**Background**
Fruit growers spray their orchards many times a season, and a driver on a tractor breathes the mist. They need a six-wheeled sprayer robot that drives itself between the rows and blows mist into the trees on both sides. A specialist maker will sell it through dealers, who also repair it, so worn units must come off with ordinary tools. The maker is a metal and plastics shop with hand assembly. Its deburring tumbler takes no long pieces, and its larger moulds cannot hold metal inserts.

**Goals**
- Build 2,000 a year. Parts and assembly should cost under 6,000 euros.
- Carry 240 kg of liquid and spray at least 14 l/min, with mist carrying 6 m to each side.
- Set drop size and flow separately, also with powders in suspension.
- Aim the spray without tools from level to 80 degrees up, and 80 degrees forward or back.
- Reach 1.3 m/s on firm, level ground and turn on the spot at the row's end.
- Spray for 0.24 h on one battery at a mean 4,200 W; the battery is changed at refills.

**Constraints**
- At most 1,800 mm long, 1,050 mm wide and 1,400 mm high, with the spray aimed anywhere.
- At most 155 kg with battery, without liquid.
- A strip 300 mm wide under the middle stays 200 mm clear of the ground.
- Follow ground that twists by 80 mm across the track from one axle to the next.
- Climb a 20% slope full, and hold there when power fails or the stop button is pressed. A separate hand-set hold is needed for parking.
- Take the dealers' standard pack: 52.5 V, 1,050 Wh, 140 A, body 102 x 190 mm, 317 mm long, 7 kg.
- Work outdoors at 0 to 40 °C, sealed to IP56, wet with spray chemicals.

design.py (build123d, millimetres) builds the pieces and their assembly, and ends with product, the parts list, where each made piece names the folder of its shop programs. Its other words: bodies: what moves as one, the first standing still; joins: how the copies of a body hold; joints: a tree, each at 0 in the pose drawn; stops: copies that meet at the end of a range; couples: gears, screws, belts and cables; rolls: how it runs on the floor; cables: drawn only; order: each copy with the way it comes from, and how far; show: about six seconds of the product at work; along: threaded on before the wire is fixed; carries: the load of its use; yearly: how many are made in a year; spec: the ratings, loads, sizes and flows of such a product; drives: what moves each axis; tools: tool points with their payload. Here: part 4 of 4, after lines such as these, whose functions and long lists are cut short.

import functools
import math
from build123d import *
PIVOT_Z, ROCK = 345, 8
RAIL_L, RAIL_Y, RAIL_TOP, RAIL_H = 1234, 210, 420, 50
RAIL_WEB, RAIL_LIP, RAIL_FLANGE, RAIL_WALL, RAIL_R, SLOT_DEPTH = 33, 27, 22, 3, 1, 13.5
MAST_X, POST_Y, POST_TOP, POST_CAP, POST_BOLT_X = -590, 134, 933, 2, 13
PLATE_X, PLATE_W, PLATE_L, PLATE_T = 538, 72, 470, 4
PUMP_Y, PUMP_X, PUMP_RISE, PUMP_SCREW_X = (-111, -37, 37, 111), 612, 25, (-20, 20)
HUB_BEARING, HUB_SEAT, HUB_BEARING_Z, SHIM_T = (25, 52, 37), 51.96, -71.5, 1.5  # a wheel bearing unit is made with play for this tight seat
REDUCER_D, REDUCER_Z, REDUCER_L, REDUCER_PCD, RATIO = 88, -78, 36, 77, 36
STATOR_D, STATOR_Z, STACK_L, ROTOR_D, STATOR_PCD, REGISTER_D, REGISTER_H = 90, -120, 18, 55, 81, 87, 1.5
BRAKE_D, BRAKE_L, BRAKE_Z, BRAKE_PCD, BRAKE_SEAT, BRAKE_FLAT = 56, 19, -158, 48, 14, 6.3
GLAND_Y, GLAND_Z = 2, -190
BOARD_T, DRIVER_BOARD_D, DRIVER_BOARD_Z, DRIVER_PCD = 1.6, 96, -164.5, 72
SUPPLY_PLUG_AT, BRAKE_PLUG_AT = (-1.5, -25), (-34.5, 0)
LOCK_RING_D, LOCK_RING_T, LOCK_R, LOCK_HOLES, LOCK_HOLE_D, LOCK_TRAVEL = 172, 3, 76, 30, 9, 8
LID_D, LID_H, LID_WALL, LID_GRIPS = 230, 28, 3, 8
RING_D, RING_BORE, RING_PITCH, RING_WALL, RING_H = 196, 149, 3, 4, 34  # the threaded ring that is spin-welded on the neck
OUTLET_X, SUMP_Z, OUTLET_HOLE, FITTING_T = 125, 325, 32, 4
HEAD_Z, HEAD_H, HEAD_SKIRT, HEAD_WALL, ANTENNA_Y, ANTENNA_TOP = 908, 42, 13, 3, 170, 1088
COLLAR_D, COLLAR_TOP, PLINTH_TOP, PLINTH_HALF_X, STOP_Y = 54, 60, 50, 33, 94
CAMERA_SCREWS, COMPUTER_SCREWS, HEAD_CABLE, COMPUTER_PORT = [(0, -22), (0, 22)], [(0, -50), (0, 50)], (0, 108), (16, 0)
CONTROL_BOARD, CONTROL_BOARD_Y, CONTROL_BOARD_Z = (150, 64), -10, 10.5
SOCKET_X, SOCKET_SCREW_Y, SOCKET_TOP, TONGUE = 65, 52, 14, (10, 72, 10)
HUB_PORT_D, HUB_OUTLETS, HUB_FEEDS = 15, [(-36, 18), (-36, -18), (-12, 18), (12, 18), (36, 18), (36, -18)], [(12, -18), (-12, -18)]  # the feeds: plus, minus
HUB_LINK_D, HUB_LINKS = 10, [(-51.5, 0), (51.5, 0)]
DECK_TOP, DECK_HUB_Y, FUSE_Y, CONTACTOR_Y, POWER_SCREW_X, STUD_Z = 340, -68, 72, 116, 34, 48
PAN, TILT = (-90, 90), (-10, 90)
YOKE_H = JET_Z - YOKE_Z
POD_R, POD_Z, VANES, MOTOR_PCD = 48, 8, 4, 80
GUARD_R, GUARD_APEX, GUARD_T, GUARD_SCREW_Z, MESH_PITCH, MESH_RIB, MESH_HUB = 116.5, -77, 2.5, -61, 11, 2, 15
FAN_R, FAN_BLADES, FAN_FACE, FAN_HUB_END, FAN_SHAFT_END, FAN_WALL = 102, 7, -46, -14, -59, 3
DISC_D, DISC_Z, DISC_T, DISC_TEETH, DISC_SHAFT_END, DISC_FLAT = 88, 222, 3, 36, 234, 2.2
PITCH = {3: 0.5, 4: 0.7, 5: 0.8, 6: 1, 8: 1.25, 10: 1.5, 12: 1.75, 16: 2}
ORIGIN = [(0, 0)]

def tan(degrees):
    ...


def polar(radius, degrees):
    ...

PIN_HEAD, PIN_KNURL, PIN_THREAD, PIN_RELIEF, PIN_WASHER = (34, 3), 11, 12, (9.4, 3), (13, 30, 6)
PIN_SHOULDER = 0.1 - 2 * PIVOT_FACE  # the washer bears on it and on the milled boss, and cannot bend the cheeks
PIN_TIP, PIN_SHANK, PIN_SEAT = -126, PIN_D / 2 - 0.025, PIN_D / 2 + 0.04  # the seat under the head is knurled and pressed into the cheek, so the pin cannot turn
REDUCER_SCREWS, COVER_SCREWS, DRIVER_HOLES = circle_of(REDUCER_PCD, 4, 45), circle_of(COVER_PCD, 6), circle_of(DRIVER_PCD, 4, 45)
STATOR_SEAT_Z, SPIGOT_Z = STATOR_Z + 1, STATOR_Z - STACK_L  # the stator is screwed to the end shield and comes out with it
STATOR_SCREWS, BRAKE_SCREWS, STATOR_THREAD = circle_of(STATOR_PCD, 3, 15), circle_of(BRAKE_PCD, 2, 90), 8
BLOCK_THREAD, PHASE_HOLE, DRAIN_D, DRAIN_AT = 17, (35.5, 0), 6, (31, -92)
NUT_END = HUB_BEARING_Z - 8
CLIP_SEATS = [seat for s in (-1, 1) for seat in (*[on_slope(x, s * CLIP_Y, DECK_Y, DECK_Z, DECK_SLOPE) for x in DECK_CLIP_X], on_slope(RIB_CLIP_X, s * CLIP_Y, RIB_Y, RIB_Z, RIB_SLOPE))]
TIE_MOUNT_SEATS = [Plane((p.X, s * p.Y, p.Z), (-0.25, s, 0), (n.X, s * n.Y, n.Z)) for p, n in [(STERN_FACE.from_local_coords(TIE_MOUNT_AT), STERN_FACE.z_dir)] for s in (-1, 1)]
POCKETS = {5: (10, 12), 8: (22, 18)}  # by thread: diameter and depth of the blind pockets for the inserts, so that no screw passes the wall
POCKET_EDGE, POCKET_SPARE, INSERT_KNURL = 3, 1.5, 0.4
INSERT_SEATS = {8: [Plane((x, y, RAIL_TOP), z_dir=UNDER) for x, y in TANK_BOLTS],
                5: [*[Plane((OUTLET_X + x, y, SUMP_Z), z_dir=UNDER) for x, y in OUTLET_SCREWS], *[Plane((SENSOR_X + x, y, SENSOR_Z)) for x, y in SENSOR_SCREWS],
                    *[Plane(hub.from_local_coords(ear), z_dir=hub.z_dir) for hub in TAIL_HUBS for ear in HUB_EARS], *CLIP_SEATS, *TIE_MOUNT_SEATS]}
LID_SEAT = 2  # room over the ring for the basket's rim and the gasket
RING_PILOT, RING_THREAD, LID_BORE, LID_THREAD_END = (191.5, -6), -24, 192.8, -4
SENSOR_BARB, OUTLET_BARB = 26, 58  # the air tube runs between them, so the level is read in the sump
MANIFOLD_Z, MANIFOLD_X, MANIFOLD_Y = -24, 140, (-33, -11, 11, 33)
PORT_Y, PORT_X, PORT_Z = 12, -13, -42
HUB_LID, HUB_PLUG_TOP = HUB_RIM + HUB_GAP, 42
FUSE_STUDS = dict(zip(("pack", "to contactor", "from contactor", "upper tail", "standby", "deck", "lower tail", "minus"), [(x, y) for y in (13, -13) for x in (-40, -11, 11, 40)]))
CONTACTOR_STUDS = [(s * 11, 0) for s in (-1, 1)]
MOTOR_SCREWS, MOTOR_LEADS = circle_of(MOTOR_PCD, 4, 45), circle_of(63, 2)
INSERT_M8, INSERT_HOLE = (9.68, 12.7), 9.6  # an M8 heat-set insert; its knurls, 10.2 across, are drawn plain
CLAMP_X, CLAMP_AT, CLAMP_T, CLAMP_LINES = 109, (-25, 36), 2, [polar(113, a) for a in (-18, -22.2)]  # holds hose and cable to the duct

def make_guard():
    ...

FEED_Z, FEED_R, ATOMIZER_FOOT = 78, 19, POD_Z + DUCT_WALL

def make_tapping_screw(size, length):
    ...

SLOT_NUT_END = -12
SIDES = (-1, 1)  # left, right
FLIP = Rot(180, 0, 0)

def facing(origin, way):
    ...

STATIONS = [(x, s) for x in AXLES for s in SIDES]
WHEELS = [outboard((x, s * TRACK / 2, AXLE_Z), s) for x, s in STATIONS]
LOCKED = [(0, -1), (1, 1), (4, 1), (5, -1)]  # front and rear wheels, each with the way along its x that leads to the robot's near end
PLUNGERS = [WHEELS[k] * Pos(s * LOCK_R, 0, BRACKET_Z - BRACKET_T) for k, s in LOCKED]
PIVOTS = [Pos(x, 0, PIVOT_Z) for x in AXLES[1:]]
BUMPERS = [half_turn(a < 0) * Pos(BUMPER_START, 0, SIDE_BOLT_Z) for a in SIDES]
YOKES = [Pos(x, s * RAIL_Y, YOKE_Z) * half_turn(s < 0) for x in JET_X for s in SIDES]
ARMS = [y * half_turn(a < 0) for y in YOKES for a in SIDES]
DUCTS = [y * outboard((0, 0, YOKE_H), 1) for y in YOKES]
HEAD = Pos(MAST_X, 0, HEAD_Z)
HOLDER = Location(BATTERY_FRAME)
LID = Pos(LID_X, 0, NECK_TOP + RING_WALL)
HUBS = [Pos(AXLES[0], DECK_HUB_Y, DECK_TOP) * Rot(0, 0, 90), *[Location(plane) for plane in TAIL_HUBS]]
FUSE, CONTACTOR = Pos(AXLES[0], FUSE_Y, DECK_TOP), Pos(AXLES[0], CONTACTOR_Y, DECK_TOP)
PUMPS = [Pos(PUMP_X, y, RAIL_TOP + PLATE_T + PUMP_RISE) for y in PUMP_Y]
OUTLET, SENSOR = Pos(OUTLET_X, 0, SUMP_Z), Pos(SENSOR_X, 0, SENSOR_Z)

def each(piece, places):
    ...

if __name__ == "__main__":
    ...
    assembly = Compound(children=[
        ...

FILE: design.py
        *each(make_tapping_screw(2.9, 9.5), [d * facing((CLAMP_X + CLAMP_T, *CLAMP_AT), (1, 0, 0)) for d in DUCTS]),  # Clamp screw
        *each(make_guard(), DUCTS),  # Guard
        *each(make_tapping_screw(2.9, 9.5), [d * facing((a * GUARD_R, 0, GUARD_SCREW_Z), (a, 0, 0)) for d in DUCTS for a in SIDES]),  # Guard screw
    ])


# ---------------------------------------------------------------- Product
BLACK, BLACK_PLASTIC, STEEL, STAINLESS = "#1e1e20 paint", "#202022 plastic", "zinc steel", "stainless steel"
DIE_CAST, NYLON = "aluminium A380", "PA6-GF30"
CHILL_CAST = "aluminium A356"  # the foundry treats it to T6 before it is machined


def copies(name, unit=0, count=1):
    """The copies of a piece that belong to one unit (a wheel, a jet), counted from 0."""
    return [f"{name}-{unit * count + k + 1}" for k in range(count)]


def one(name, unit=0):
    return f"{name}-{unit + 1}"


def kit(unit, *names):
    return [c for n in names for c in (copies(n[0], unit, n[1]) if isinstance(n, tuple) else copies(n, unit))]


def point(frame, *xyz):
    return [round(v, 2) for v in (frame * Pos(*xyz)).position]


def way(frame, *xyz):
    return [round(v, 4) for v in (frame * Pos(*xyz)).position - frame.position]


def thread(male, size, start, end, pitch=None):
    return {"male": male, "d": size, "pitch": pitch or PITCH[size], "from": list(start), "to": list(end)}


def sockets(size, at, z0, z1):
    return [thread(False, size, (x, y, z0), (x, y, z1)) for x, y in at]


def made(name, material, finish, **more):
    return {name: {"folder": name.lower().replace(" ", "_"), "material": material, "finish": finish, **more}}


def bought(name, what, finish=None, material=None, grams=None, **more):
    told = {"finish": finish, "material": material, "grams": grams}
    return {name: {"bought": what, **{k: v for k, v in told.items() if v}, **more}}


def flange_bolt(name, size, length):
    return bought(name, f"DIN 6921 serrated flange bolt M{size}x{length} 10.9", STEEL, "steel", round(0.0058 * size**2 * (length + 2.4 * size), 1), threads=[thread(True, size, (0, 0, 0), (0, 0, -length))])


def flange_nut(name, pitch=PITCH[10]):
    return bought(name, f"DIN 6923 serrated flange nut M10x{pitch}", STEEL, "steel", 11, threads=[thread(False, 10, (0, 0, 0), (0, 0, 9.5), pitch)])


def tank_insert(name, size, grams):
    diameter, depth = POCKETS[size]
    what = f"knurled heat-set insert for soft plastics M{size}x{depth - POCKET_SPARE}, {diameter + INSERT_KNURL} across, for a {diameter} hole"
    return bought(name, what, STAINLESS, "stainless steel 316", grams, threads=sockets(size, ORIGIN, 0, POCKET_SPARE - depth))


REDUCER = f"two-stage planetary reducer {REDUCER_D} mm, ratio {RATIO}, 40 N m rated, 100 N m peak"
WHEEL_MOTOR = f"frameless brushless motor {STATOR_D} x {STACK_L}, 52 V 100 W, 1.2 N m up to 800 rpm, 2.8 N m peak, 2600 rpm at most, with thermistor and magnetic encoder"
BRAKE = f"spring-applied brake {BRAKE_D} x {BRAKE_L}, 1.5 N m, released by 48 V 6 W"  # 54 N m at the wheel; a full robot on a 20 % slope needs 25, or 37 on four wheels
FAN_MOTOR = "sealed outer-rotor brushless fan motor 63 mm with driver, 52 V 850 W, 9000 rpm, draws 22 A at most"
ATOMIZER = "sealed brushless atomizer motor with driver and feed ring, 52 V 400 W, 16000 rpm"  # 4 L/min takes 0.22 N m at that speed
PUMP = "flexible impeller pump with brushless motor and driver, 52 V 50 W, 4 L/min"
PLUNGER = "index plunger with lever, pin 8, M12x1.5, with rest position"
PACK = "lithium polymer battery pack 52.5 V 20 Ah 1050 Wh, 140 A, with protection and thermistor"
HUB_UNIT = "sealed double-row angular contact ball bearing DAC 25x52x37"

PIECES = {
    **made("Side rail", "aluminium 6063-T6", BLACK),
    **made("Front axle", CHILL_CAST, BLACK),
    **made("Pivot carrier", CHILL_CAST, BLACK),
    **made("Rocking beam", CHILL_CAST, BLACK),
    **made("Pivot pin", "alloy steel 42CrMo4", STEEL, threads=[thread(True, PIN_THREAD, (0, 0, PIN_TIP), (0, 0, PIN_SHOULDER - PIN_RELIEF[1]))]),
    **made("Bumper", "mild steel S235", "#e0262c paint"),
    **made("Drive housing", CHILL_CAST, BLACK),
    **made("Dust cap", "TPE", "black rubber"),
    **made("Output shaft", "alloy steel 42CrMo4", "blackened steel", threads=[thread(True, 20, (0, 0, NUT_END), (0, 0, HUB_BEARING_Z - 1), 1)]),
    **made("Rotor shaft", "stainless steel 303", STAINLESS),
    **made("End shield", DIE_CAST, BLACK),
    **made("Driver board", "FR4", "green"),
    **made("Cover gasket", "rubber NBR", "black rubber"),
    **made("Driver cover", DIE_CAST, BLACK),
    **made("Lock bracket", "mild steel S235", BLACK),
    **made("Lock ring", "mild steel S235", BLACK),
    **made("Wheel flange", "mild steel S235", BLACK),
    **made("Inner rim", "steel DC01", "#262628 paint"),
    **made("Outer rim", "steel DC01", "#262628 paint"),
    **made("Hub base", NYLON, BLACK_PLASTIC),
    **made("Hub board", "FR4", "green"),
    **made("Deck board", "FR4", "green"),
    **made("Hub gasket", "foam", "black rubber"),
    **made("Hub cover", NYLON, BLACK_PLASTIC),
    **made("Pump plate", "aluminium 5052-H32", BLACK),
    **made("Tank", "HDPE", "#d6d6d6 plastic"),
    **made("Neck ring", "HDPE", "#d6d6d6 plastic", threads=[thread(True, RING_D, (0, 0, RING_PILOT[1]), (0, 0, RING_THREAD), RING_PITCH)]),
    **made("Fill basket", "PP", "#d6d6d6 plastic"),
    **made("Tank lid", "PP", "#55565a plastic", threads=[thread(False, RING_D, (0, 0, LID_SEAT + LID_WALL - LID_H), (0, 0, LID_THREAD_END), RING_PITCH)]),
    **made("Mast post", "aluminium 6063-T6", BLACK),
    **made("Head floor", NYLON, BLACK_PLASTIC),
    **made("Control board", "FR4", "green"),
    **made("Mast head", "ASA", BLACK_PLASTIC),
    **made("Battery holder", NYLON, BLACK_PLASTIC),
    **made("Battery catch", "stainless spring steel 301", STAINLESS, flexible=True),
    **made("Jet hoop", "aluminium 6063-T6", BLACK),
    **made("Cross tie", "aluminium 6063-T6", BLACK),
    **made("Pan saddle", NYLON, BLACK_PLASTIC),
    **made("Yoke", NYLON, BLACK_PLASTIC),
    **made("Arm cover", NYLON, BLACK_PLASTIC),
    **made("Duct", NYLON, BLACK_PLASTIC),
    **made("Friction washer", "rubber EPDM", "black rubber"),
    **made("Fan", NYLON, BLACK_PLASTIC),
    **made("Disc", "acetal (POM)", "#2c2c2e plastic"),
    **made("Hood", "PP", BLACK_PLASTIC),
    **made("Guard", "PP", BLACK_PLASTIC),
    **bought("Pivot bush", "flanged sintered bronze bush 20x26x25, flange 32x3", "bronze", "bronze", 42),
    **bought("Pivot washer", "heavy washer DIN 7349 M12, 13x30x6", STEEL, "steel", 27),
    **bought("Pivot nut", "ISO7040 M12"),
    **bought("Axle buffer", "rubber buffer 48x36x25 with M8 stud", "black rubber", "rubber", 55, threads=[thread(True, 8, (0, 0, 0), (0, 0, -12))]),
    **flange_bolt("Rail bolt", 10, 50), **flange_bolt("Rail top bolt", 8, 35), **flange_bolt("Bumper bolt", 10, 70), **flange_bolt("Hub bolt", 8, 20),
    **bought("Wheel stud", "knurled press-in wheel stud M10x1.25x25 10.9", STEEL, "steel", 22, threads=[thread(True, 10, (0, 0, -8), (0, 0, -25), 1.25)]),

    **flange_bolt("Plate bolt", 8, 16), **flange_bolt("Tank bolt", 8, 35), **flange_bolt("Foot bolt", 8, 30),
    **flange_bolt("Post bolt", 8, 20), **flange_bolt("Holder bolt", 6, 35), **flange_bolt("Tie bolt", 10, 40), **flange_bolt("Pan bolt", 10, 60),
    **flange_nut("Bumper nut"), **flange_nut("Wheel nut", 1.25), **flange_nut("Hoop nut"),
    **bought("Slot nut", "T-slot nut M8 for slot 8, with spring ball", STEEL, "steel", 21, threads=sockets(8, ORIGIN, -RAIL_WALL, SLOT_NUT_END)),
    **bought("Drive screw, thread lock", "ISO4762 M10x35", "zinc flake steel"), **bought("Reducer screw, thread lock", "ISO4762 M5x16"), **bought("Cover screw, thread lock", "ISO4762 M4x16", STAINLESS), **bought("Motor screw, thread lock", "ISO4762 M4x16", STAINLESS),
    **bought("Stator screw, thread lock", "ISO4762 M3x25"), **bought("Brake screw, thread lock", "ISO7380 M3x8"),
    **bought("Lock screw, thread lock", "ISO4762 M5x12", STAINLESS), **bought("Power screw", "ISO4762 M5x10", STAINLESS), **bought("Deck hub screw", "ISO4762 M5x10", STAINLESS), **bought("Pump screw", "ISO7380 M5x12", STAINLESS),
    **bought("Computer screw", "ISO7380 M4x10", STAINLESS), **bought("Camera screw", "ISO7380 M4x10", STAINLESS), **bought("Socket screw", "ISO7380 M4x10", STAINLESS),
    **bought("Driver board screw", "TAPPING 2.9x6.5"), **bought("Control board screw", "TAPPING 2.9x9.5"), **bought("Guard screw", "TAPPING 2.9x9.5", STAINLESS), **bought("Clamp screw", "TAPPING 2.9x9.5", STAINLESS),
    **bought("Hub board screw", "TAPPING 2.9x6.5"), **bought("Hub cover screw", "TAPPING 2.9x13", STAINLESS), **bought("Hood screw", "TAPPING 3.5x13"), **bought("Head screw", "TAPPING 4.2x16"),
    **bought("Clip screw", "ISO4762 M5x12", STAINLESS), **bought("Fitting screw", "ISO4762 M5x12", STAINLESS), **bought("Tail hub screw", "ISO4762 M5x12", STAINLESS),
    **bought("Holder nut", "ISO7040 M6"), **bought("Fan nut", "ISO7040 M8", STAINLESS), **bought("Disc nut", "ISO7040 M6", STAINLESS), **bought("Lock nut", "ISO4035 M12x1.5"),
    **bought("Holder washer", "ISO7089 M6"), **bought("Fan washer", "ISO7089 M8", STAINLESS),
    **bought("Hub bearing outer ring", HUB_UNIT, "steel", "steel", 220), **bought("Hub bearing inner ring", HUB_UNIT, "steel", "steel", 110),
    **bought("Input bearing outer ring", "BEARING 6901"), **bought("Input bearing inner ring", "BEARING 6901"),
    **bought("Rotor bearing outer ring", "BEARING 6901"), **bought("Rotor bearing inner ring", "BEARING 6901"),
    **bought("Circlip", "internal circlip DIN 472 52x2", "blackened steel", "spring steel", 8, flexible=True),
    **bought("Shaft seal", "double-lip shaft seal 30x52x7 NBR", "black rubber", "rubber NBR", 16),
    **bought("Bearing spring", "disc spring for ball bearings 23.7x14.3x0.4, free height 0.9", "blackened steel", "spring steel", 1, flexible=True),
    **bought("Shaft washer", "hardened washer 20x32x1.5", "steel", "steel", 6),
    **bought("Shaft nut, thread lock", "bearing lock nut KM4 M20x1", "steel", "steel", 19, threads=[thread(False, 20, (0, 0, 0), (0, 0, -6), 1)]),
    **bought("Reducer case", REDUCER, "steel", "steel", 780, threads=sockets(5, REDUCER_SCREWS, REDUCER_Z, REDUCER_Z - 12)),
    **bought("Reducer carrier", REDUCER, "steel", "steel", 260), **bought("Reducer sun", REDUCER, "steel", "steel", 22),
    **bought("Wheel stator", WHEEL_MOTOR, "copper", "steel", 520), **bought("Wheel rotor", WHEEL_MOTOR, "steel", "steel", 200),
    **bought("Brake", BRAKE, "steel", "steel", 225, threads=sockets(3, BRAKE_SCREWS, BRAKE_Z, BRAKE_Z + 6.5)), **bought("Brake disc", BRAKE, "steel", "steel", 25),
    **bought("Thermal pad", "silicone thermal pad 46x11x4, 3 W/m K, insulating, self-adhesive", "#8a8c94 rubber", "silicone", 6),
    **bought("Supply plug", "JST VH board connector with its plug, 5 poles, 10 A", "white plastic", "PA6", 5),
    **bought("Encoder magnet", "NdFeB encoder magnet 6x3, N35SH, magnetised across its diameter", "steel", "magnet NdFeB", 0.6),
    **bought("Shield O-ring", "ORING 96x2"), **bought("Gland", "GLAND M12", BLACK_PLASTIC),
    **bought("Lock sleeve", PLUNGER, "blackened steel", "steel", 90, threads=[thread(True, 12, (0, 0, 0), (0, 0, 12), 1.5)]), **bought("Lock pin", PLUNGER, STEEL, "steel", 75),
    **bought("Tyre", "tubeless agricultural tyre 16x4.00-10, 30 psi", "#242426 rubber", "rubber NR", 2300),
    **bought("Tyre valve", "snap-in tubeless tyre valve for an 8.8 mm hole", "black rubber", "rubber EPDM", 8),
    **bought("Main fuse", "sealed fuse box 70 V with minus stud: main fuse 150 A, trunk fuses 100, 100 and 50 A, standby fuse 3 A with socket", BLACK_PLASTIC, "PA6", 260),
    **bought("Contactor", "sealed DC contactor 150 A, 24 V coil, with precharge resistor", BLACK_PLASTIC, "PA6", 190),
    **bought("Hub socket", "sealed board socket with keyed plug, 2 poles 30 A and 3 signal poles", BLACK_PLASTIC, "PA6", 14),
    **bought("Feed socket", "sealed board socket with keyed plug, 1 pole 100 A", BLACK_PLASTIC, "PA6", 22),
    **bought("Link socket", "sealed board socket with keyed plug, 4 signal poles", BLACK_PLASTIC, "PA6", 6),
    **bought("Pump", PUMP, BLACK_PLASTIC, "PP", 360, threads=sockets(5, [(PLATE_X - PUMP_X + x, 0) for x in PUMP_SCREW_X], -PUMP_RISE, 10 - PUMP_RISE)),
    **bought("Pump impeller", PUMP, "black rubber", STAINLESS, 90),
    **tank_insert("Floor insert", 8, 44), **tank_insert("Wall insert", 5, 5),
    **bought("Outlet", "flanged tank outlet 32 mm with 0.3 mm strainer, drain cock, air tube barb and four push-in ports for 8 mm tube", BLACK_PLASTIC, "PP", 150),
    **bought("Level sensor", "flanged pressure level sensor with air tube, 5 V", BLACK_PLASTIC, "PP", 60),
    **bought("Outlet O-ring", "ORING 34x2.5", material="rubber FKM"), **bought("Sensor O-ring", "ORING 20x2.5", material="rubber FKM"),
    **bought("Lid gasket", "sponge gasket ring 178x194x3 EPDM", "black rubber", "foam", 6),
    **bought("Breather", "tank breather and relief valve M30x1.5 with flip cap", "#e0262c plastic", "PP", 25, threads=[thread(True, 30, (0, 0, 0), (0, 0, -10), 1.5)]),
    **bought("Breather nut", "panel nut M30x1.5", BLACK_PLASTIC, "PP", 3, threads=[thread(False, 30, (0, 0, 0), (0, 0, 5), 1.5)]),
    **bought("Tie mount", "screw-on cable tie mount 16x14x14", BLACK_PLASTIC, "PA6", 2), **bought("Hose clip", "hose clip for 4 x 8 mm", BLACK_PLASTIC, "PA6", 4), **bought("Line clamp", "twin P-clip for 2 x 8 mm", BLACK_PLASTIC, "PA6", 2),
    **bought("Post insert", "threaded tube insert M8 for 50x18 tube", "zinc", "zinc", 45, threads=sockets(8, ORIGIN, 0, -30)),
    **bought("Head seal", "self-adhesive EPDM sponge strip 3x2.2, 900 long", "black rubber", "foam", 2),
    **bought("Head gland", "GLAND M16", BLACK_PLASTIC), **bought("Head gland nut", "gland nut M16x1.5", BLACK_PLASTIC, "PA6", 2, threads=[thread(False, 16, (0, 0, 0), (0, 0, 5), 1.5)]),
    **bought("Conduit", "corrugated conduit 16 mm, 180 long, with push-on end sleeve", BLACK_PLASTIC, "PA6", 12),
    **bought("Navigation computer", "sealed navigation computer with RTK receiver, inertial unit, 4G and a gasket on its base, 24 V 12 W", "#6a6b6e paint", "aluminium", 380, threads=sockets(4, COMPUTER_SCREWS, 0, -10)),
    **bought("Antenna", "helical RTK antenna 38x120 with M16 stud and O-ring", "#2a2a2c plastic", "ASA", 70, threads=[thread(True, 16, (0, 0, 0), (0, 0, -13), 1.5)]),
    **bought("Antenna nut", "panel nut M16x1.5", "brass", "brass", 10, threads=[thread(False, 16, (0, 0, 0), (0, 0, 6), 1.5)]),
    **bought("Camera", "sealed wide-angle camera 5 MP with a gasket on its base, 24 V 3 W", "#2a2a2c plastic", "ASA", 180, threads=sockets(4, CAMERA_SCREWS, 0, 10)),
    **bought("Stop button", "emergency stop button 22 mm, 2 NC contacts, IP67", "#e0262c plastic", "PA6", 40, threads=[thread(True, 22, (0, 0, 0), (0, 0, -12), 1.5)]),
    **bought("Stop button nut", "panel nut M22x1.5", BLACK_PLASTIC, "PA6", 2, threads=[thread(False, 22, (0, 0, 0), (0, 0, 5), 1.5)]),
    **bought("Battery socket", "shrouded blade battery socket 150 A", BLACK_PLASTIC, "PA6", 90, threads=sockets(4, [(0, s * SOCKET_SCREW_Y) for s in SIDES], 0, 8)),
    **bought("Battery", PACK, "#a9aaac paint", "aluminium", 6700), **bought("Battery cap", PACK, BLACK_PLASTIC, "PA6", 250),
    **bought("Foot sleeve", "spacer sleeve 8.5x15x16", STAINLESS, STAINLESS, 15), **bought("Holder sleeve", "spacer sleeve 6.5x10x16", STAINLESS, STAINLESS, 6),
    **bought("Tie sleeve", "spacer sleeve 10.5x14x26", STAINLESS, STAINLESS, 14), **bought("Bumper sleeve", "spacer sleeve 10.5x14x25", STAINLESS, STAINLESS, 13),
    **bought("Pan sleeve", "spacer sleeve 10.5x14x45", STAINLESS, STAINLESS, 24), **bought("Pan washer", "polyurethane spring washer 14.5x22x6.5, 90 Shore A", "black rubber", "rubber", 2),
    **bought("Trunnion insert", "knurled heat-set insert M8x12.7, 10.2 across, for a 9.6 hole", "brass", "brass", 3, threads=sockets(8, ORIGIN, 0, -INSERT_M8[1])),
    **bought("Tilt pin", "grooved pin ISO 8740 6x24", STAINLESS, STAINLESS, 5),
    **bought("Pan pin", "grooved pin ISO 8740 8x20", STAINLESS, STAINLESS, 8),  # the pins' grooves, whose edges stand 0.15 proud, are left off
    **bought("Knob", "wing knob 44 mm with stainless stud M8x20", BLACK_PLASTIC, "PA6", 35, threads=[thread(True, 8, (0, 0, 0), (0, 0, -20))]),
    **bought("Fan stator", FAN_MOTOR, "#2a2a2c paint", "aluminium", 520, threads=sockets(4, MOTOR_SCREWS, POD_Z, -4)),
    **bought("Fan rotor", FAN_MOTOR, "#2a2a2c paint", "steel", 260, threads=[thread(True, 8, (0, 0, FAN_FACE), (0, 0, FAN_SHAFT_END))]),
    **bought("Atomizer", ATOMIZER, "#1e1e20 plastic", "PP", 560),
    **bought("Atomizer rotor", ATOMIZER, STAINLESS, STAINLESS, 220, threads=[thread(True, 6, (0, 0, DISC_Z), (0, 0, DISC_SHAFT_END))]),
}

ENDS = ("front", "middle", "rear")
HANDS = ("left", "right")
WHEEL_NAMES = [f"{end} {hand}" for end in ENDS for hand in HANDS]
JET_NAMES = [f"{end} {hand}" for end in ("front", "rear") for hand in HANDS]
AXLE_BODIES = ["frame", "middle beam", "rear beam"]
DRIVE_FIXED = ("Drive housing", ("Drive screw, thread lock", 4), "Hub bearing outer ring", "Circlip", "Shaft seal", "Dust cap", "Reducer case", ("Reducer screw, thread lock", 4), "Wheel stator",
               ("Stator screw, thread lock", 3), "Brake", ("Brake screw, thread lock", 2), "Thermal pad", "Supply plug",
               "Input bearing outer ring", "Rotor bearing outer ring", "Bearing spring", "Shield O-ring", "End shield", "Gland", "Driver board", ("Driver board screw", 4),
               "Cover gasket", "Driver cover", ("Cover screw, thread lock", 6))
WHEEL_PARTS = ("Output shaft", "Hub bearing inner ring", "Shaft washer", "Shaft nut, thread lock", "Reducer carrier", "Lock ring", "Wheel flange", ("Hub bolt", 4), ("Wheel stud", 4), "Inner rim", "Outer rim",
               "Tyre valve", "Tyre", ("Wheel nut", 4))
ROTOR_PARTS = ("Rotor shaft", "Wheel rotor", "Brake disc", "Reducer sun", "Encoder magnet", "Input bearing inner ring", "Rotor bearing inner ring")
DUCT_PARTS = ("Duct", ("Trunnion insert", 2), ("Friction washer", 2), ("Tilt pin", 2), ("Knob", 2), "Fan stator", "Atomizer", ("Motor screw, thread lock", 4), "Hood", ("Hood screw", 4),
              "Guard", ("Guard screw", 2), "Line clamp", "Clamp screw")

BODIES = {"frame": ["Side rail-1"]}
JOINS, JOINTS, STOPS, COUPLES, DRIVES = [], [], [], [], []


def hinge(name, on, moves, frame, axis, at=(0, 0, 0), **more):
    JOINTS.append({"name": name, "type": "hinge", "on": on, "moves": moves, "at": point(frame, *at), "axis": way(frame, *axis), **more})


def join(unit, *triples):
    JOINS.extend([one(a, unit), one(b, unit), how] for a, b, how in triples)


for k, pivot in enumerate(PIVOTS):
    beam = AXLE_BODIES[k + 1]
    BODIES[beam] = kit(k, "Rocking beam", ("Pivot bush", 2), ("Axle buffer", 2)) + kit(2 * k + 2, *DRIVE_FIXED) + kit(2 * k + 3, *DRIVE_FIXED)
    hinge(f"{ENDS[k + 1]} pivot", "frame", beam, pivot, (1, 0, 0), range=[-ROCK, ROCK], holds_by="load")
    JOINS += [[bush, one("Rocking beam", k), "press"] for bush in copies("Pivot bush", k, 2)]
    join(k, ("Pivot pin", "Pivot carrier", "press"))
    STOPS += [{"joint": f"{ENDS[k + 1]} pivot", "at": s * ROCK, "between": [copies("Axle buffer", k, 2)[i], one("Side rail", i)]} for i, s in enumerate(SIDES)]

for k, (name, frame) in enumerate(zip(WHEEL_NAMES, WHEELS)):
    BODIES[f"{name} wheel"], BODIES[f"{name} rotor"] = kit(k, *WHEEL_PARTS), kit(k, *ROTOR_PARTS)
    forward = (0, 0, -STATIONS[k][1])
    hinge(f"{name} wheel", AXLE_BODIES[k // 2], f"{name} wheel", frame, forward, (0, 0, HUB_BEARING_Z + HUB_BEARING[2] / 2))
    hinge(f"{name} rotor", AXLE_BODIES[k // 2], f"{name} rotor", frame, forward, (0, 0, STATOR_Z))
    COUPLES.append({"follows": f"{name} rotor", "drive": f"{name} wheel", "ratio": RATIO, "between": kit(k, "Reducer sun", "Reducer carrier"), "unit": True})
    DRIVES.append({"joint": f"{name} wheel", "by": kit(k, "Wheel stator", "Wheel rotor"), "rated": 35, "peak": 80, "speed": 420, "brake": True})  # full torque at a crawl only; it steers by skidding
    join(k, ("Hub bearing outer ring", "Drive housing", "press"), ("Hub bearing inner ring", "Output shaft", "press"), ("Circlip", "Drive housing", "snap"),
         ("Shaft seal", "Drive housing", "press"), ("Dust cap", "Drive housing", "press"), ("Wheel rotor", "Rotor shaft", "glue"), ("Brake disc", "Rotor shaft", "press"),
         ("Thermal pad", "End shield", "glue"), ("Supply plug", "Driver board", "solder"),
         ("Encoder magnet", "Rotor shaft", "glue"), ("Input bearing inner ring", "Rotor shaft", "press"), ("Rotor bearing inner ring", "Rotor shaft", "press"),
         ("Reducer sun", "Rotor shaft", "glue"), ("Inner rim", "Outer rim", "weld"),  # an airtight resistance seam weld round the foot of the well
         ("Tyre valve", "Inner rim", "press"), ("Tyre", "Outer rim", "press"))  # the air holds both beads on their seats
    JOINS += [[stud, one("Wheel flange", k), "press"] for stud in copies("Wheel stud", k, 4)]

for k, ((wheel, _), frame) in enumerate(zip(LOCKED, PLUNGERS)):
    name, body = WHEEL_NAMES[wheel], AXLE_BODIES[wheel // 2]
    BODIES[f"{name} lock pin"] = kit(k, "Lock pin")
    if body != "frame":
        BODIES[body] += kit(k, "Lock bracket", ("Lock screw, thread lock", 4), "Lock sleeve", "Lock nut")
    JOINTS.append({"name": f"{name} parking lock", "type": "slide", "on": body, "moves": f"{name} lock pin", "at": point(frame, 0, 0, 0), "axis": way(frame, 0, 0, 1),
                   "range": [0, LOCK_TRAVEL], "holds_by": kit(k, "Lock sleeve", "Lock pin")})  # the lever's half turn that draws the pin is left out
    STOPS += [{"joint": f"{name} parking lock", "at": at, "between": kit(k, "Lock pin", "Lock sleeve")} for at in (0, LOCK_TRAVEL)]

for k, (name, yoke, duct) in enumerate(zip(JET_NAMES, YOKES, DUCTS)):
    BODIES[f"{name} yoke"], BODIES[f"{name} duct"] = kit(k, "Yoke", "Pan pin", ("Arm cover", 2)), kit(k, *DUCT_PARTS)
    BODIES[f"{name} fan"], BODIES[f"{name} disc"] = kit(k, "Fan rotor", "Fan", "Fan washer", "Fan nut"), kit(k, "Atomizer rotor", "Disc", "Disc nut")
    # Pan and tilt are set by hand and held by friction. A jet is raised before it is swung right round, or it would meet its neighbour
    hinge(f"{name} pan", "frame", f"{name} yoke", yoke, (0, 0, 1), range=list(PAN), holds_by=kit(k, "Pan washer", "Yoke"), after={f"{name} tilt": TILT[1]})
    hinge(f"{name} tilt", f"{name} yoke", f"{name} duct", yoke, (1, 0, 0), (0, 0, YOKE_H), range=list(TILT), holds_by=[one("Friction washer", 2 * k), one("Yoke", k)])
    hinge(f"{name} fan", f"{name} duct", f"{name} fan", duct, (0, 0, -1), (0, 0, -20))
    hinge(f"{name} disc", f"{name} duct", f"{name} disc", duct, (0, 0, 1), (0, 0, 190))
    STOPS += [{"joint": f"{name} pan", "at": at, "between": kit(k, "Pan pin", "Pan saddle")} for at in PAN]
    STOPS += [{"joint": f"{name} tilt", "at": at, "between": [one("Tilt pin", 2 * k), one("Yoke", k)]} for at in TILT]
    DRIVES.append({"joint": f"{name} fan", "by": kit(k, "Fan stator", "Fan rotor"), "rated": 0.9, "peak": 1.8, "speed": 54000})
    DRIVES.append({"joint": f"{name} disc", "by": kit(k, "Atomizer", "Atomizer rotor"), "rated": 0.24, "peak": 0.5, "speed": 96000})
    JOINS += [[c, one("Duct", k), "press"] for c in kit(k, ("Trunnion insert", 2), ("Tilt pin", 2))]  # the knurled inserts are melted in
    JOINS += [[one("Pan pin", k), one("Yoke", k), "press"]]

for k, frame in enumerate(PUMPS):
    BODIES[f"impeller {k + 1}"] = kit(k, "Pump impeller")
    hinge(f"pump {k + 1}", "frame", f"impeller {k + 1}", frame, (1, 0, 0), (-36, 0, 0))
    DRIVES.append({"joint": f"pump {k + 1}", "by": kit(k, "Pump", "Pump impeller"), "rated": 0.15, "peak": 0.3, "speed": 18000})

TANK_INSERTS = kit(0, ("Floor insert", len(INSERT_SEATS[8])), ("Wall insert", len(INSERT_SEATS[5])))
JOINS += [[c, "Tank-1", "press"] for c in TANK_INSERTS]
JOINS += [[one("Post insert", k), one("Mast post", k), "glue"] for k in range(2)]
HUB_BOARDS, HUB_PLUGS = ["Deck board-1", "Hub board-1", "Hub board-2"], (("Hub socket", 6), ("Feed socket", 2), ("Link socket", 2))
JOINS += [[socket, board, "solder"] for k, board in enumerate(HUB_BOARDS) for socket in kit(k, *HUB_PLUGS)]
JOINS += [["Neck ring-1", "Tank-1", "weld"], ["Fill basket-1", "Neck ring-1", "rests"], ["Lid gasket-1", "Tank lid-1", "press"], ["Head seal-1", "Head floor-1", "glue"],
          ["Conduit-1", "Head gland-1", "press"], ["Battery cap-1", "Battery holder-1", "rests"], ["Battery cap-1", "Battery catch-1", "snap"],
          ["Battery-1", "Battery cap-1", "glue"]]

UP, DOWN, AHEAD, ASTERN = [0, 0, 1], [0, 0, -1], [-1, 0, 0], [1, 0, 0]


def put(what, direction=None, travel=60):
    what = [what] if isinstance(what, str) else what
    return {"put": what} if direction is None else {"put": what, "from": direction, "travel": travel}


def group(name, steps, direction, travel):
    return [{"group": name, "steps": steps}, put(f"@{name}", direction, travel)]


def drive_steps(k):
    out, inward = way(WHEELS[k], 0, 0, 1), way(WHEELS[k], 0, 0, -1)
    rotor = [put(kit(k, "Rotor shaft")), put(kit(k, "Wheel rotor"), out), put(kit(k, "Input bearing outer ring", "Input bearing inner ring"), out, 30), put(kit(k, "Brake", "Brake disc"), inward, 25),
             put(kit(k, "Rotor bearing outer ring", "Rotor bearing inner ring"), inward, 20), put(kit(k, "Encoder magnet"), inward, 10)]
    board = [put(kit(k, "Driver board")), put(kit(k, "Supply plug"), inward, 10)]
    motor = [put(kit(k, "End shield")), put(kit(k, "Bearing spring"), out, 25), put(kit(k, "Shield O-ring"), out, 20), *group(f"rotor {k + 1}", rotor, out, 25),
             put(copies("Brake screw, thread lock", k, 2), inward, 15), put(kit(k, "Wheel stator"), out, 55), put(copies("Stator screw, thread lock", k, 3), out, 50),
             put(kit(k, "Thermal pad"), inward, 10), *group(f"driver {k + 1}", board, inward, 15), put(copies("Driver board screw", k, 4), inward, 15)]
    steps = [put(kit(k, "Drive housing")), put(kit(k, "Hub bearing outer ring", "Hub bearing inner ring"), out), put(kit(k, "Circlip"), out, 20), put(kit(k, "Shaft seal"), out, 20),
             put(kit(k, "Output shaft"), out, 80), put(kit(k, "Shaft washer"), inward, 85), put(kit(k, "Shaft nut, thread lock"), inward, 85), put(kit(k, "Reducer case", "Reducer carrier", "Reducer sun"), inward, 80),
             put(copies("Reducer screw, thread lock", k, 4), out, 80), put(kit(k, "Dust cap"), out, 35), *group(f"motor {k + 1}", motor, inward, 65), put(kit(k, "Cover gasket"), inward, 25),
             *group(f"cover {k + 1}", [put(kit(k, "Driver cover")), put(kit(k, "Gland"), UP, 60)], inward, 25), put(copies("Cover screw, thread lock", k, 6), inward, 40)]
    if k not in (2, 3):
        lock, end = (k, AHEAD) if k < 2 else (k - 2, ASTERN)
        steps += [put(kit(lock, "Lock bracket"), end, 20), put(copies("Lock screw, thread lock", lock, 4), end, 20), put(kit(lock, "Lock sleeve", "Lock pin"), inward, 90), put(kit(lock, "Lock nut"), out, 25)]
    return [*group(f"drive {k + 1}", steps, DOWN, 40), put(copies("Drive screw, thread lock", k, 4), UP, 50)]


def axle_steps(k):
    steps = [put(kit(k, "Rocking beam")), put(one("Pivot bush", 2 * k), AHEAD, 35), put(one("Pivot bush", 2 * k + 1), ASTERN, 35), put(copies("Axle buffer", k, 2), UP, 20),
             *drive_steps(2 * k + 2), *drive_steps(2 * k + 3), put(kit(k, "Pivot carrier"), UP, 90), put(kit(k, "Pivot pin"), ASTERN, 140),
             put(kit(k, "Pivot washer"), AHEAD, 30), put(kit(k, "Pivot nut"), AHEAD, 30)]
    return group(f"{ENDS[k + 1]} axle", steps, DOWN, 60)


def wheel_steps(k):
    out, inward = way(WHEELS[k], 0, 0, 1), way(WHEELS[k], 0, 0, -1)
    hub = [put(kit(k, "Wheel flange")), put(kit(k, "Lock ring"), inward, 15), put(copies("Wheel stud", k, 4), inward, 40)]
    valve = {"put": kit(k, "Tyre valve"), "path": [way(WHEELS[k], 0, 0, 22), way(WHEELS[k] * FLIP, *polar(40, 45), 0)]}  # pulled in from the well
    wheel = [put(kit(k, "Inner rim")), put(kit(k, "Outer rim"), out, 50), valve, {"put": kit(k, "Tyre"), "in_place": "opened"}]  # the tyre is levered over the rim
    return [*group(f"hub {k + 1}", hub, out, 30), put(copies("Hub bolt", k, 4), out, 45), *group(f"wheel {k + 1}", wheel, out, 110), put(copies("Wheel nut", k, 4), out, 60)]


def hub_steps(k):
    out = way(HUBS[k], 0, 0, 1)
    board = [put(HUB_BOARDS[k]), put(kit(k, *HUB_PLUGS), out, 15)]
    steps = [put(kit(k, "Hub base")), *group(f"hub board {k + 1}", board, out, 20), put(copies("Hub board screw", k, 4), out, 45), put(kit(k, "Hub gasket"), out, 30),
             put(kit(k, "Hub cover"), out, 30), put(copies("Hub cover screw", k, 6), out, 35)]
    return [*group(f"cable hub {k + 1}", steps, out, 70), put(copies("Tail hub screw", k - 1, 2) if k else copies("Deck hub screw", 0, 2), out, 50)]


def jet_steps(k):
    out, back = way(DUCTS[k], 0, 0, 1), way(DUCTS[k], 0, 0, -1)
    ends = [(2 * k + i, way(DUCTS[k], a, 0, 0)) for i, a in enumerate(SIDES)]
    duct = [put(kit(k, "Duct")), *[put(one(name, n), side, 20) for name in ("Trunnion insert", "Friction washer") for n, side in ends],
            put(kit(k, "Line clamp"), ends[1][1], 20), put(kit(k, "Clamp screw"), ends[1][1], 20), put(kit(k, "Fan stator", "Fan rotor"), back, 85), put(kit(k, "Atomizer", "Atomizer rotor"), out, 45), put(copies("Motor screw, thread lock", k, 4), out, 240),
            put(kit(k, "Fan"), back, 60), put(kit(k, "Fan washer"), back, 30), put(kit(k, "Fan nut"), back, 30), put(kit(k, "Hood"), out, 200), put(copies("Hood screw", k, 4), out, 150),
            put(kit(k, "Disc"), out, 35), put(kit(k, "Disc nut"), out, 15), put(kit(k, "Guard"), back, 20), *[put(one("Guard screw", n), side, 15) for n, side in ends]]
    covers = [put(one("Arm cover", n), way(ARMS[n], 1, 0, 0), 20) for n, _ in ends]
    return [put(kit(k, "Pan saddle"), UP, 20), *group(f"yoke {k + 1}", [put(kit(k, "Yoke")), put(kit(k, "Pan pin"), DOWN, 25)], UP, 20),
            put(kit(k, "Pan sleeve"), UP, 75), put(kit(k, "Pan washer"), UP, 40), put(kit(k, "Pan bolt"), UP, 90), put(one("Hoop nut", k), DOWN, 16),
            *group(f"jet {k + 1}", duct, UP, 230), *[put(one("Tilt pin", n), side, 45) for n, side in ends], *covers, *[put(one("Knob", n), side, 35) for n, side in ends]]


def post_steps(k):
    return group(f"mast post {k + 1}", [put(kit(k, "Mast post")), put(copies("Foot sleeve", k, 2), UP, 25)], UP, 20)


def hoop_steps(k, side):
    """A hoop takes its two jets on the bench, where the nuts are free, and then goes round the tank from the side."""
    steps = [put(kit(k, "Jet hoop")), put(copies("Foot sleeve", 2 + k, 2), UP, 25), *jet_steps(k), *jet_steps(k + 2)]
    return group(f"jet hoop {k + 1}", steps, [0, side, 0], 230)


def bumper_steps(k, direction):
    sleeves = [put(copies("Bumper sleeve", 2 * k + i, 2), way(BUMPERS[k], 0, s, 0), 30) for i, s in enumerate(SIDES)]
    return group(f"bumper {k + 1}", [put(kit(k, "Bumper")), *sleeves], direction, 100)


def on_each_side(name, count, travel, sign=1):
    return [put(copies(name, i, count), [0, sign * s, 0], travel) for i, s in enumerate(SIDES)]


LEAN, LEAN_BACK = way(HOLDER, 0, 0, 1), way(HOLDER, 0, 0, -1)
TANK_STEPS = [put("Tank-1"), *[put(c, list(seat.z_dir), 25) for c, seat in zip(TANK_INSERTS, INSERT_SEATS[8] + INSERT_SEATS[5])], put("Neck ring-1", UP, 45),
              *group("outlet", [put("Outlet-1"), put("Outlet O-ring-1", UP, 50)], DOWN, 50), put(copies("Fitting screw", 0, 4), DOWN, 55),
              *group("sensor", [put("Level sensor-1"), put("Sensor O-ring-1", DOWN, 290)], UP, 300), put(copies("Fitting screw", 1, 4), UP, 35),
              *hub_steps(1), *hub_steps(2), *[put(one(name, k), list(seat.z_dir), 25) for k, seat in enumerate(CLIP_SEATS) for name in ("Hose clip", "Clip screw")],
              *[put(c, list(seat.z_dir), 30) for k, seat in enumerate(TIE_MOUNT_SEATS) for c in (one("Tie mount", k), one("Clip screw", len(CLIP_SEATS) + k))],
              put("Fill basket-1", UP, 120), *group("lid", [put("Tank lid-1"), put("Lid gasket-1", DOWN, 35), put("Breather-1", UP, 15), put("Breather nut-1", DOWN, 35)], UP, 35)]
HEAD_STEPS = [put("Mast head-1"), put(copies("Antenna", 0, 2), UP, 20), put(copies("Antenna nut", 0, 2), DOWN, 75), put("Camera-1", UP, 15), put(copies("Camera screw", 0, 2), DOWN, 75),
              put("Stop button-1", UP, 40), put("Stop button nut-1", DOWN, 60)]
FLOOR_STEPS = [put("Head floor-1"), put("Head seal-1", UP, 40), put("Head gland-1", DOWN, 15), put("Head gland nut-1", UP, 35), put("Conduit-1", DOWN, 25),
               put("Navigation computer-1", DOWN, 15), put(copies("Computer screw", 0, 2), UP, 30), put("Control board-1", UP, 30), put(copies("Control board screw", 0, 4), UP, 30)]
ORDER = [
    put("Front axle-1"), *drive_steps(0), *drive_steps(1),
    put("Side rail-1", UP, 40), put("Side rail-2", UP, 40), *axle_steps(0), *axle_steps(1), *on_each_side("Rail bolt", 6, 60), put(copies("Rail top bolt", 0, 6), UP, 45),
    *bumper_steps(0, AHEAD), *bumper_steps(1, ASTERN), *on_each_side("Bumper bolt", 4, 80), *on_each_side("Bumper nut", 4, 20, -1),
    *[step for k in range(6) for step in wheel_steps(k)],
    put(["Slot nut-2", "Slot nut-4"], AHEAD, 60), put(["Slot nut-1", "Slot nut-3"], AHEAD, 35), put(["Slot nut-5", "Slot nut-7"], ASTERN, 590),
    put(["Slot nut-9", "Slot nut-10"], ASTERN, 100), put(["Slot nut-6", "Slot nut-8"], ASTERN, 40),
    *hub_steps(0), put(["Main fuse-1", "Contactor-1"], UP, 90), put(copies("Power screw", 0, 4), UP, 80),
    *group("pumps", [put("Pump plate-1"), *[put(kit(k, "Pump", "Pump impeller"), UP, 25) for k in range(4)], put(copies("Pump screw", 0, 8), DOWN, 25)], UP, 30), put(copies("Plate bolt", 0, 2), UP, 25),
    *post_steps(0), *post_steps(1), put(copies("Foot bolt", 0, 4), UP, 40), put(copies("Post insert", 0, 2), UP, 40),
    *group("holder", [put("Battery holder-1"), put("Battery socket-1", LEAN, 25), {"put": ["Battery catch-1"], "path": [way(HOLDER, 0, 0, -0.5), way(HOLDER, 30, 0, 0)]},
                      put(copies("Socket screw", 0, 2), LEAN_BACK, 150)], AHEAD, 120),
    *on_each_side("Holder sleeve", 2, 25), *on_each_side("Holder bolt", 2, 45), *on_each_side("Holder washer", 2, 18, -1), *on_each_side("Holder nut", 2, 18, -1),
    *group("tank", TANK_STEPS, UP, 660), put(copies("Tank bolt", 0, 4), DOWN, 45),
    *hoop_steps(0, -1), *hoop_steps(1, 1),
    *[{"put": [f"Foot bolt-{n}"], "path": [[0, 0, 30], [0, s * 230, 0]]} for n, s in ((5, -1), (6, -1), (7, 1), (8, 1))],
    put("Cross tie-1", UP, 20), put(copies("Tie sleeve", 0, 2), UP, 35), put(copies("Tie bolt", 0, 2), UP, 55),
    *[{"put": [one("Hoop nut", 4 + k)], "path": [[0, 0, -14], [0, s * 230, 0]]} for k, s in enumerate(SIDES)],
    *group("head floor", FLOOR_STEPS, UP, 70), put(copies("Post bolt", 0, 2), UP, 30), *group("head", HEAD_STEPS, UP, 60),
    *[{"put": copies("Head screw", k, 2), "path": [[0, 0, -60], [s * 60, 0, 0]]} for k, s in enumerate(SIDES)],
    put(["Battery-1", "Battery cap-1"], LEAN, 320),
]

# ---------------------------------------------------------------- Wiring and hoses
# Battery rail, 52.5 V (45 to 60 V): socket - 150 A main fuse - contactor - trunk fuses on 25 mm2, then a 16 mm2 pair to each hub. All at full power draw 130 A;
#   on a low pack the controller slows the fans to stay within the pack's 140 A. Each fuse lies at the start of its cable, and those of the hubs are changed under their covers.
#   Deck hub, fused 50 A, 42 A peak: six wheel drives, each fused 10 A, on 2 x 1.5 mm2 + CAN + RUN. The Driver board takes 7 A at most and gives the motor's phases 15 A;
#     it has the encoder chip and the brake's output, and cuts the torque back by the temperatures of its transistors and of the winding.
#   Upper and lower tail hub, each fused 100 A, 68 A at 45 V: two fans (22 A, fused 30, 4 mm2), two atomizers (10.5 A, fused 15, 1.5 mm2) and two pumps (1.3 A, fused 3, 0.5 mm2),
#     each with CAN + RUN; their drivers are potted in the motors. A jet's cable forks to fan and atomizer at both ends.
# Standby rail, 52.5 V, 1 A: from the 3 A fuse, ahead of the contactor, to the Control board.
#   24 V, 1 A, from the Control board's converter: navigation computer (which feeds the camera and both antennas), the contactor's coil and the RUN line.
#   5 V and 3.3 V, 0.2 A: processor, CAN and the level sensor.
#   Four cables leave the head through the four-hole seal of its gland, each with its own plug at both ends: standby, coil, level sensor, and the link (CAN + RUN) that runs on from hub to hub.
#   The link's ground core has a resettable fuse of 0.1 A at each hub socket, so that it takes no share of the current in the minus trunks.
# Stop: the button's closed contacts feed the contactor's coil and the RUN line. The contactor cuts the supply of all drives; without RUN each Driver board drops its brake's coil,
#   with no processor involved and even while the rolling motors still feed the rail. Springs close all six brakes, as they do when the pack is flat or a fuse blows.
# Liquid: tank - strainer - a suction tube to each pump - a pressure tube to each atomizer - disc. All are 8 x 6 tube in push-in ports; a pump at rest shuts its line.
# The ties that hold cables and tubes to rails and axles are left off
CABLES = []
LANE_Z, MAIN_LEAD, TRUNK, DRIVE_LEAD, JET_LEAD, THIN_LEAD, HOSE, JET_CONDUIT = 409, 10, 8, 6.5, 8, 3.5, 8, 18


def on(body, frame, *corners):
    return [(body, (frame * Pos(*c)).position) for c in corners]


def fixed(*corners):
    return on("frame", Location(), *corners)


def lay(diameter, *runs, finish="black rubber", bend=0):
    """A cable along straight runs, with a bend of four diameters at each corner, or as large as fits."""
    corners = [c for run in runs for c in run]
    legs = [b[1] - a[1] for a, b in zip(corners, corners[1:])]
    need = [0, *[(bend or 4 * diameter) * tan(a.get_angle(b) / 2) for a, b in zip(legs, legs[1:])], 0]
    fit = [min(1, (leg.length - 0.5) / max(a + b, 1)) for leg, a, b in zip(legs, need, need[1:])]
    stops = [(*corners[0], legs[0])]
    for k, (body, corner) in enumerate(corners[1:-1], 1):
        back = need[k] * min(fit[k - 1], fit[k])
        stops += [(body, corner - legs[k - 1].normalized() * back, legs[k - 1]), (body, corner + legs[k].normalized() * back, legs[k])]
    stops.append((*corners[-1], legs[-1]))
    CABLES.append({"d": diameter, "finish": finish, "through": [[body, [round(v, 1) for v in at], [round(v, 3) for v in leg.normalized()]] for body, at, leg in stops]})


def plug(hub, x, y, rise=30):
    """Into a hub's plug, from above it."""
    return on("frame", HUBS[hub], (x, y, HUB_PLUG_TOP + rise), (x, y, HUB_PLUG_TOP))


def stud(name, *beside_it):
    """On to a stud of the fuse box, from the points beside it."""
    x, y = FUSE_STUDS[name]
    return on("frame", FUSE, *[(x + u, y + v, STUD_Z + 5 + w) for u, v, w in (*beside_it, (0, 0, 0))])


def behind_battery(y, top=-12):
    return on("frame", HOLDER, (SOCKET_X, y, top), (SOCKET_X, y, -200))


PLUS_FEED, MINUS_FEED = HUB_FEEDS
lay(MAIN_LEAD, behind_battery(18), stud("pack", (-8, -12, 32)))
lay(MAIN_LEAD, behind_battery(-18), stud("minus", (-70, -28, 36), (-30, -28, 0)))
for name, at in zip(("to contactor", "from contactor"), CONTACTOR_STUDS):
    lay(MAIN_LEAD, stud(name), on("frame", CONTACTOR, (*at, STUD_Z + 5)))
lay(TRUNK, stud("deck", (8, -45, 38))[::-1], plug(0, *PLUS_FEED, 52))
lay(TRUNK, stud("minus", (-6, -45, 26))[::-1], plug(0, *MINUS_FEED, 40))
for hub, name, reach in ((1, "upper tail", 56), (2, "lower tail", 34)):  # trunks to the tail hubs
    lane, turn = 158 - 9 * hub, 795 - 30 * hub
    lay(TRUNK, stud(name, (35, 0, 12 * hub - 12))[::-1], fixed((-350, lane, 395), (-290, lane, LANE_Z), (620, lane, LANE_Z), (turn, PLUS_FEED[0], 415)), plug(hub, *PLUS_FEED, reach))
    lay(TRUNK, stud("minus", (35, 0, 18 - 9 * hub))[::-1], fixed((-350, -lane, 402 - 9 * hub), (-290, -lane, LANE_Z), (620, -lane, LANE_Z), (turn, MINUS_FEED[0], 415)), plug(hub, *MINUS_FEED, reach))
lay(THIN_LEAD, plug(0, *HUB_LINKS[0], 24)[::-1], fixed((-400, -157, LANE_Z), (620, -157, LANE_Z), (725, HUB_LINKS[0][0], 460)), plug(2, *HUB_LINKS[0], 20))
lay(THIN_LEAD, plug(2, *HUB_LINKS[1], 18)[::-1], plug(1, *HUB_LINKS[1], 18))  # the upper hub's other link is the service port

for k, ((x, s), frame) in enumerate(zip(STATIONS, WHEELS)):
    body, lane, outlet = AXLE_BODIES[k // 2], s * (110 + 10 * (k // 2)), HUB_OUTLETS[(2, 3, 0, 4, 1, 5)[k]]
    lay(4, on(body, frame, (*PHASE_HOLE, SPIGOT_Z - 4), (*PHASE_HOLE, DRIVER_BOARD_Z)))
    lay(2, on(body, frame, (-BRAKE_D / 2, -2, SPIGOT_Z - 7), (BRAKE_PLUG_AT[0], -2, SPIGOT_Z - 7), (BRAKE_PLUG_AT[0], -2, DRIVER_BOARD_Z)))
    lay(2, on(body, frame, (BRAKE_PLUG_AT[0], 2, SPIGOT_Z - 4), (BRAKE_PLUG_AT[0], 2, DRIVER_BOARD_Z)))  # the winding's thermistor shares the brake's plug
    inside = on(body, frame, (*SUPPLY_PLUG_AT, DRIVER_BOARD_Z - BOARD_T - 16.5), (0, SUPPLY_PLUG_AT[1] + 10, GLAND_Z), (0, 50, GLAND_Z))
    if k < 2:
        window = x + s * 12  # along the axle's belly and up through its deck
        run = fixed((window, s * 110, 298), (window, 34, 298), (window, 34, 412))
    else:  # with a slack loop for the beam's swing
        run = on(body, Location(), (x - 66, s * 95, 258)) + fixed((x - 66, s * 70, 335), (x - 66, lane, LANE_Z), (-300, lane, LANE_Z), (-400, DECK_HUB_Y + outlet[0], LANE_Z))
    lay(DRIVE_LEAD, inside, run, plug(0, *outlet))


def down_the_mast(plug_x, u, v):
    """From a plug at the Control board's end, through gland and conduit."""
    x, y = HEAD_CABLE[0] + 1.9 * u, HEAD_CABLE[1] + 1.9 * v
    return on("frame", HEAD, (plug_x, 58, CONTROL_BOARD_Z + BOARD_T + 6), (plug_x, 66, 26), (20 * u, 84, 26), (20 * u, y, 26), (x, y, 26), (x, y, -238 if v < 0 else -225))


def past_battery(y):
    return on("frame", HOLDER, (SOCKET_X, y, 10), (SOCKET_X, y, -200))


lay(THIN_LEAD, down_the_mast(16, 1, 1), past_battery(105), stud("standby", (0, 0, 30)))
lay(THIN_LEAD, down_the_mast(-6, -1, 1), past_battery(97.5), on("frame", CONTACTOR, (-45, 0, 25), (-22, 0, 25)))
lay(THIN_LEAD, down_the_mast(-15, -1, -1), past_battery(101), plug(0, *HUB_LINKS[1], 55))
lay(THIN_LEAD, down_the_mast(6, 1, -1), fixed((-562, 40, 670), (-556, 0, 720)), on("frame", SENSOR, (-62, 0, 15), (-26, 0, 15)))
lay(6, on("frame", SENSOR, (0, 0, -SENSOR_BARB), (0, 0, -230)), fixed((-400, 0, 430), (40, 0, 430)), on("frame", OUTLET, (0, 0, 105), (0, 0, OUTLET_BARB)), finish="clear")  # air tube
lay(3, on("frame", HEAD, (-7, STOP_Y - 8, 24), (-14, 55, 24), (-14, 48, CONTROL_BOARD_Z + BOARD_T)))
lay(3, on("frame", HEAD, (*COMPUTER_PORT, PLINTH_TOP), (*COMPUTER_PORT, 0)))
lay(3, on("frame", HEAD, (-14, 0, CONTROL_BOARD_Z + BOARD_T), (-14, 0, 30), (COMPUTER_PORT[0] - 3, 0, 30), (COMPUTER_PORT[0] - 3, 0, 0)))
for s in SIDES:
    lay(2.5, on("frame", HEAD, (0, s * ANTENNA_Y, COLLAR_TOP - 13), (0, s * ANTENNA_Y, 33), (13, s * POST_Y, 33), (13, s * 108, 31), (19, s * STOP_Y, 30), (COMPUTER_PORT[0], s * 3, 28), (COMPUTER_PORT[0], s * 3, 0)))

JET_PUMPS = (1, 2, 0, 3)
for k, (name, yoke, duct) in enumerate(zip(JET_NAMES, YOKES, DUCTS)):
    s, rear, pump_y = SIDES[k % 2], k // 2, PUMP_Y[JET_PUMPS[k]]
    clips = CLIP_SEATS[3 * (k % 2):][:3]
    port_x, port_z, layer = PUMP_X + PORT_X, RAIL_TOP + PLATE_T + PUMP_RISE + PORT_Z, 7.5 + 8.5 * rear
    riser_x, lines, loops = 627 + 8.5 * rear, [], []
    for across, aside in ((-15.2, 0), (-23.8, 9)):  # hose and cable side by side: up the stern, through the clips, in a loop to the yoke
        held = [clips[i].from_local_coords((0, across, layer)) for i in ((1,) if rear else (1, 0, 2))]
        deck = [(riser_x, held[0].Y, held[0].Z), *([] if rear else [(375, held[1].Y, held[1].Z), (300, held[2].Y, held[2].Z)]), (held[-1].X - 26 - 8 * rear, held[-1].Y, held[-1].Z)]
        loop = on("frame", yoke, (12 * s, -112 - aside, -34)) + on(f"{name} yoke", yoke, (-15, -112 - aside, 44), (-58, -8 - aside, 44), (-104, -aside, 100))
        lines.append(fixed(*deck) + loop)
        loops.append(lines[-1][-5:])
    middle = [(body, (a + b) / 2) for (body, a), (_, b) in zip(*loops)]
    ends = [(middle[i][0], (middle[i][1] + middle[j][1]) / 2) for i, j in ((0, 1), (4, 3))]
    lay(JET_CONDUIT, ends[:1], middle[1:4], ends[1:], bend=4 * HOSE)  # the conduit round both; its ribs are left off
    lay(HOSE, fixed((port_x, pump_y + s * PORT_Y, port_z), (port_x, pump_y + s * PORT_Y, 350), (660, s * (130 + 15 * rear), 350), (640 + 9 * rear, s * 168, 480), (riser_x, lines[0][0][1].Y, 535)), lines[0],
        on(f"{name} duct", duct, (*CLAMP_LINES[0], -2), (*CLAMP_LINES[0], FEED_Z), (70, 0, FEED_Z), (40, 0, FEED_Z)))
    fan, atomizer, pump = (HUB_OUTLETS[i] for i in ((0, 1, 2), (4, 5, 3))[k % 2])
    turn = plug(1 + rear, *fan, 38)
    level = turn[0][1].Z
    fork = (705, s * 138, level)
    lay(5.5, plug(1 + rear, *atomizer, 30)[::-1], fixed(fork))
    lay(JET_LEAD, turn[::-1], fixed(fork, (645, s * 173, level), (riser_x, lines[1][0][1].Y, level + 45)), lines[1],
        on(f"{name} duct", duct, (*CLAMP_LINES[1], -6), (*CLAMP_LINES[1], 68), (*MOTOR_LEADS[0], 64), (*MOTOR_LEADS[0], POD_Z)))
    lay(3, on(f"{name} duct", duct, (*MOTOR_LEADS[1], POD_Z), (*MOTOR_LEADS[1], 28), (-26, 0, 44)))
    lay(5, plug(1 + rear, *pump, 70 - 22 * rear)[::-1], fixed((765 - 25 * rear, pump_y, 486), (590, pump_y, 486), (564, pump_y, 471)))
    tail_y, tail_z, suction_y = MANIFOLD_Y[JET_PUMPS[k]], SUMP_Z + MANIFOLD_Z, pump_y - s * PORT_Y
    lay(HOSE, fixed((OUTLET_X + MANIFOLD_X, tail_y, tail_z), (330, tail_y, tail_z), (397, suction_y, LANE_Z), (540, suction_y, LANE_Z), (540, suction_y, 345), (port_x, suction_y, 345), (port_x, suction_y, port_z)))


SPRAY = {**{f"{name} {part}": 1440 for name in JET_NAMES for part in ("fan", "disc")}, **{f"pump {k + 1}": 1440 for k in range(4)}}
AIM = {**{f"{name} tilt": 55 if name.startswith("rear") else 20 for name in JET_NAMES}, "rear left pan": 25, "rear right pan": -25}

product = {
    "name": "Six-wheeled orchard sprayer robot",
    "yearly": 2000,
    "pieces": PIECES,
    "bodies": BODIES,
    "joins": JOINS,
    "joints": JOINTS,
    "stops": STOPS,
    "couples": COUPLES,
    "drives": DRIVES,
    "rolls": {"along": AHEAD, "wheels": [[f"{name} wheel", one("Tyre", k)] for k, name in enumerate(WHEEL_NAMES)]},
    "tools": [{"on": "Tank-1", "at": [0, 0, 600], "payload_kg": 240}],
    "carries": [{"on": ["Side rail-1", "Side rail-2"], "newtons": 2400}],
    "cables": CABLES,
    "order": ORDER,
    "show": [{"move": AIM, "seconds": 1.5},
             {"move": {"roll": 900, **SPRAY}, "seconds": 3, "steady": True},
             {"move": {name: 0 for name in AIM}, "seconds": 1.5}],
    "spec": {"size": [1605, None, 1200], "grams": 139000,  # 132 kg empty, and the battery
             "volts": 52.5, "watts": 4200, "run_hours": 0.24,  # the mean while it sprays out a tank; 6800 W with everything at full power
             "ip": 56, "use": "vehicle, outdoor", "celsius": [0, 40],
             "loads": [{"in": "Tank-1", "bar": 0.05}],  # it is vented, and bears only the head of its liquid
             "flows": [{"of": "water", "bar": 0.05, "in": point(LID, 0, 0, -130), "out": point(OUTLET, MANIFOLD_X - 3, MANIFOLD_Y[0], MANIFOLD_Z), "bore": 3},
                       {"of": "water", "bar": 0.5, "in": point(DUCTS[0], 37, 0, FEED_Z), "out": point(DUCTS[0], FEED_R, 0, 203), "bore": 3}]},
}
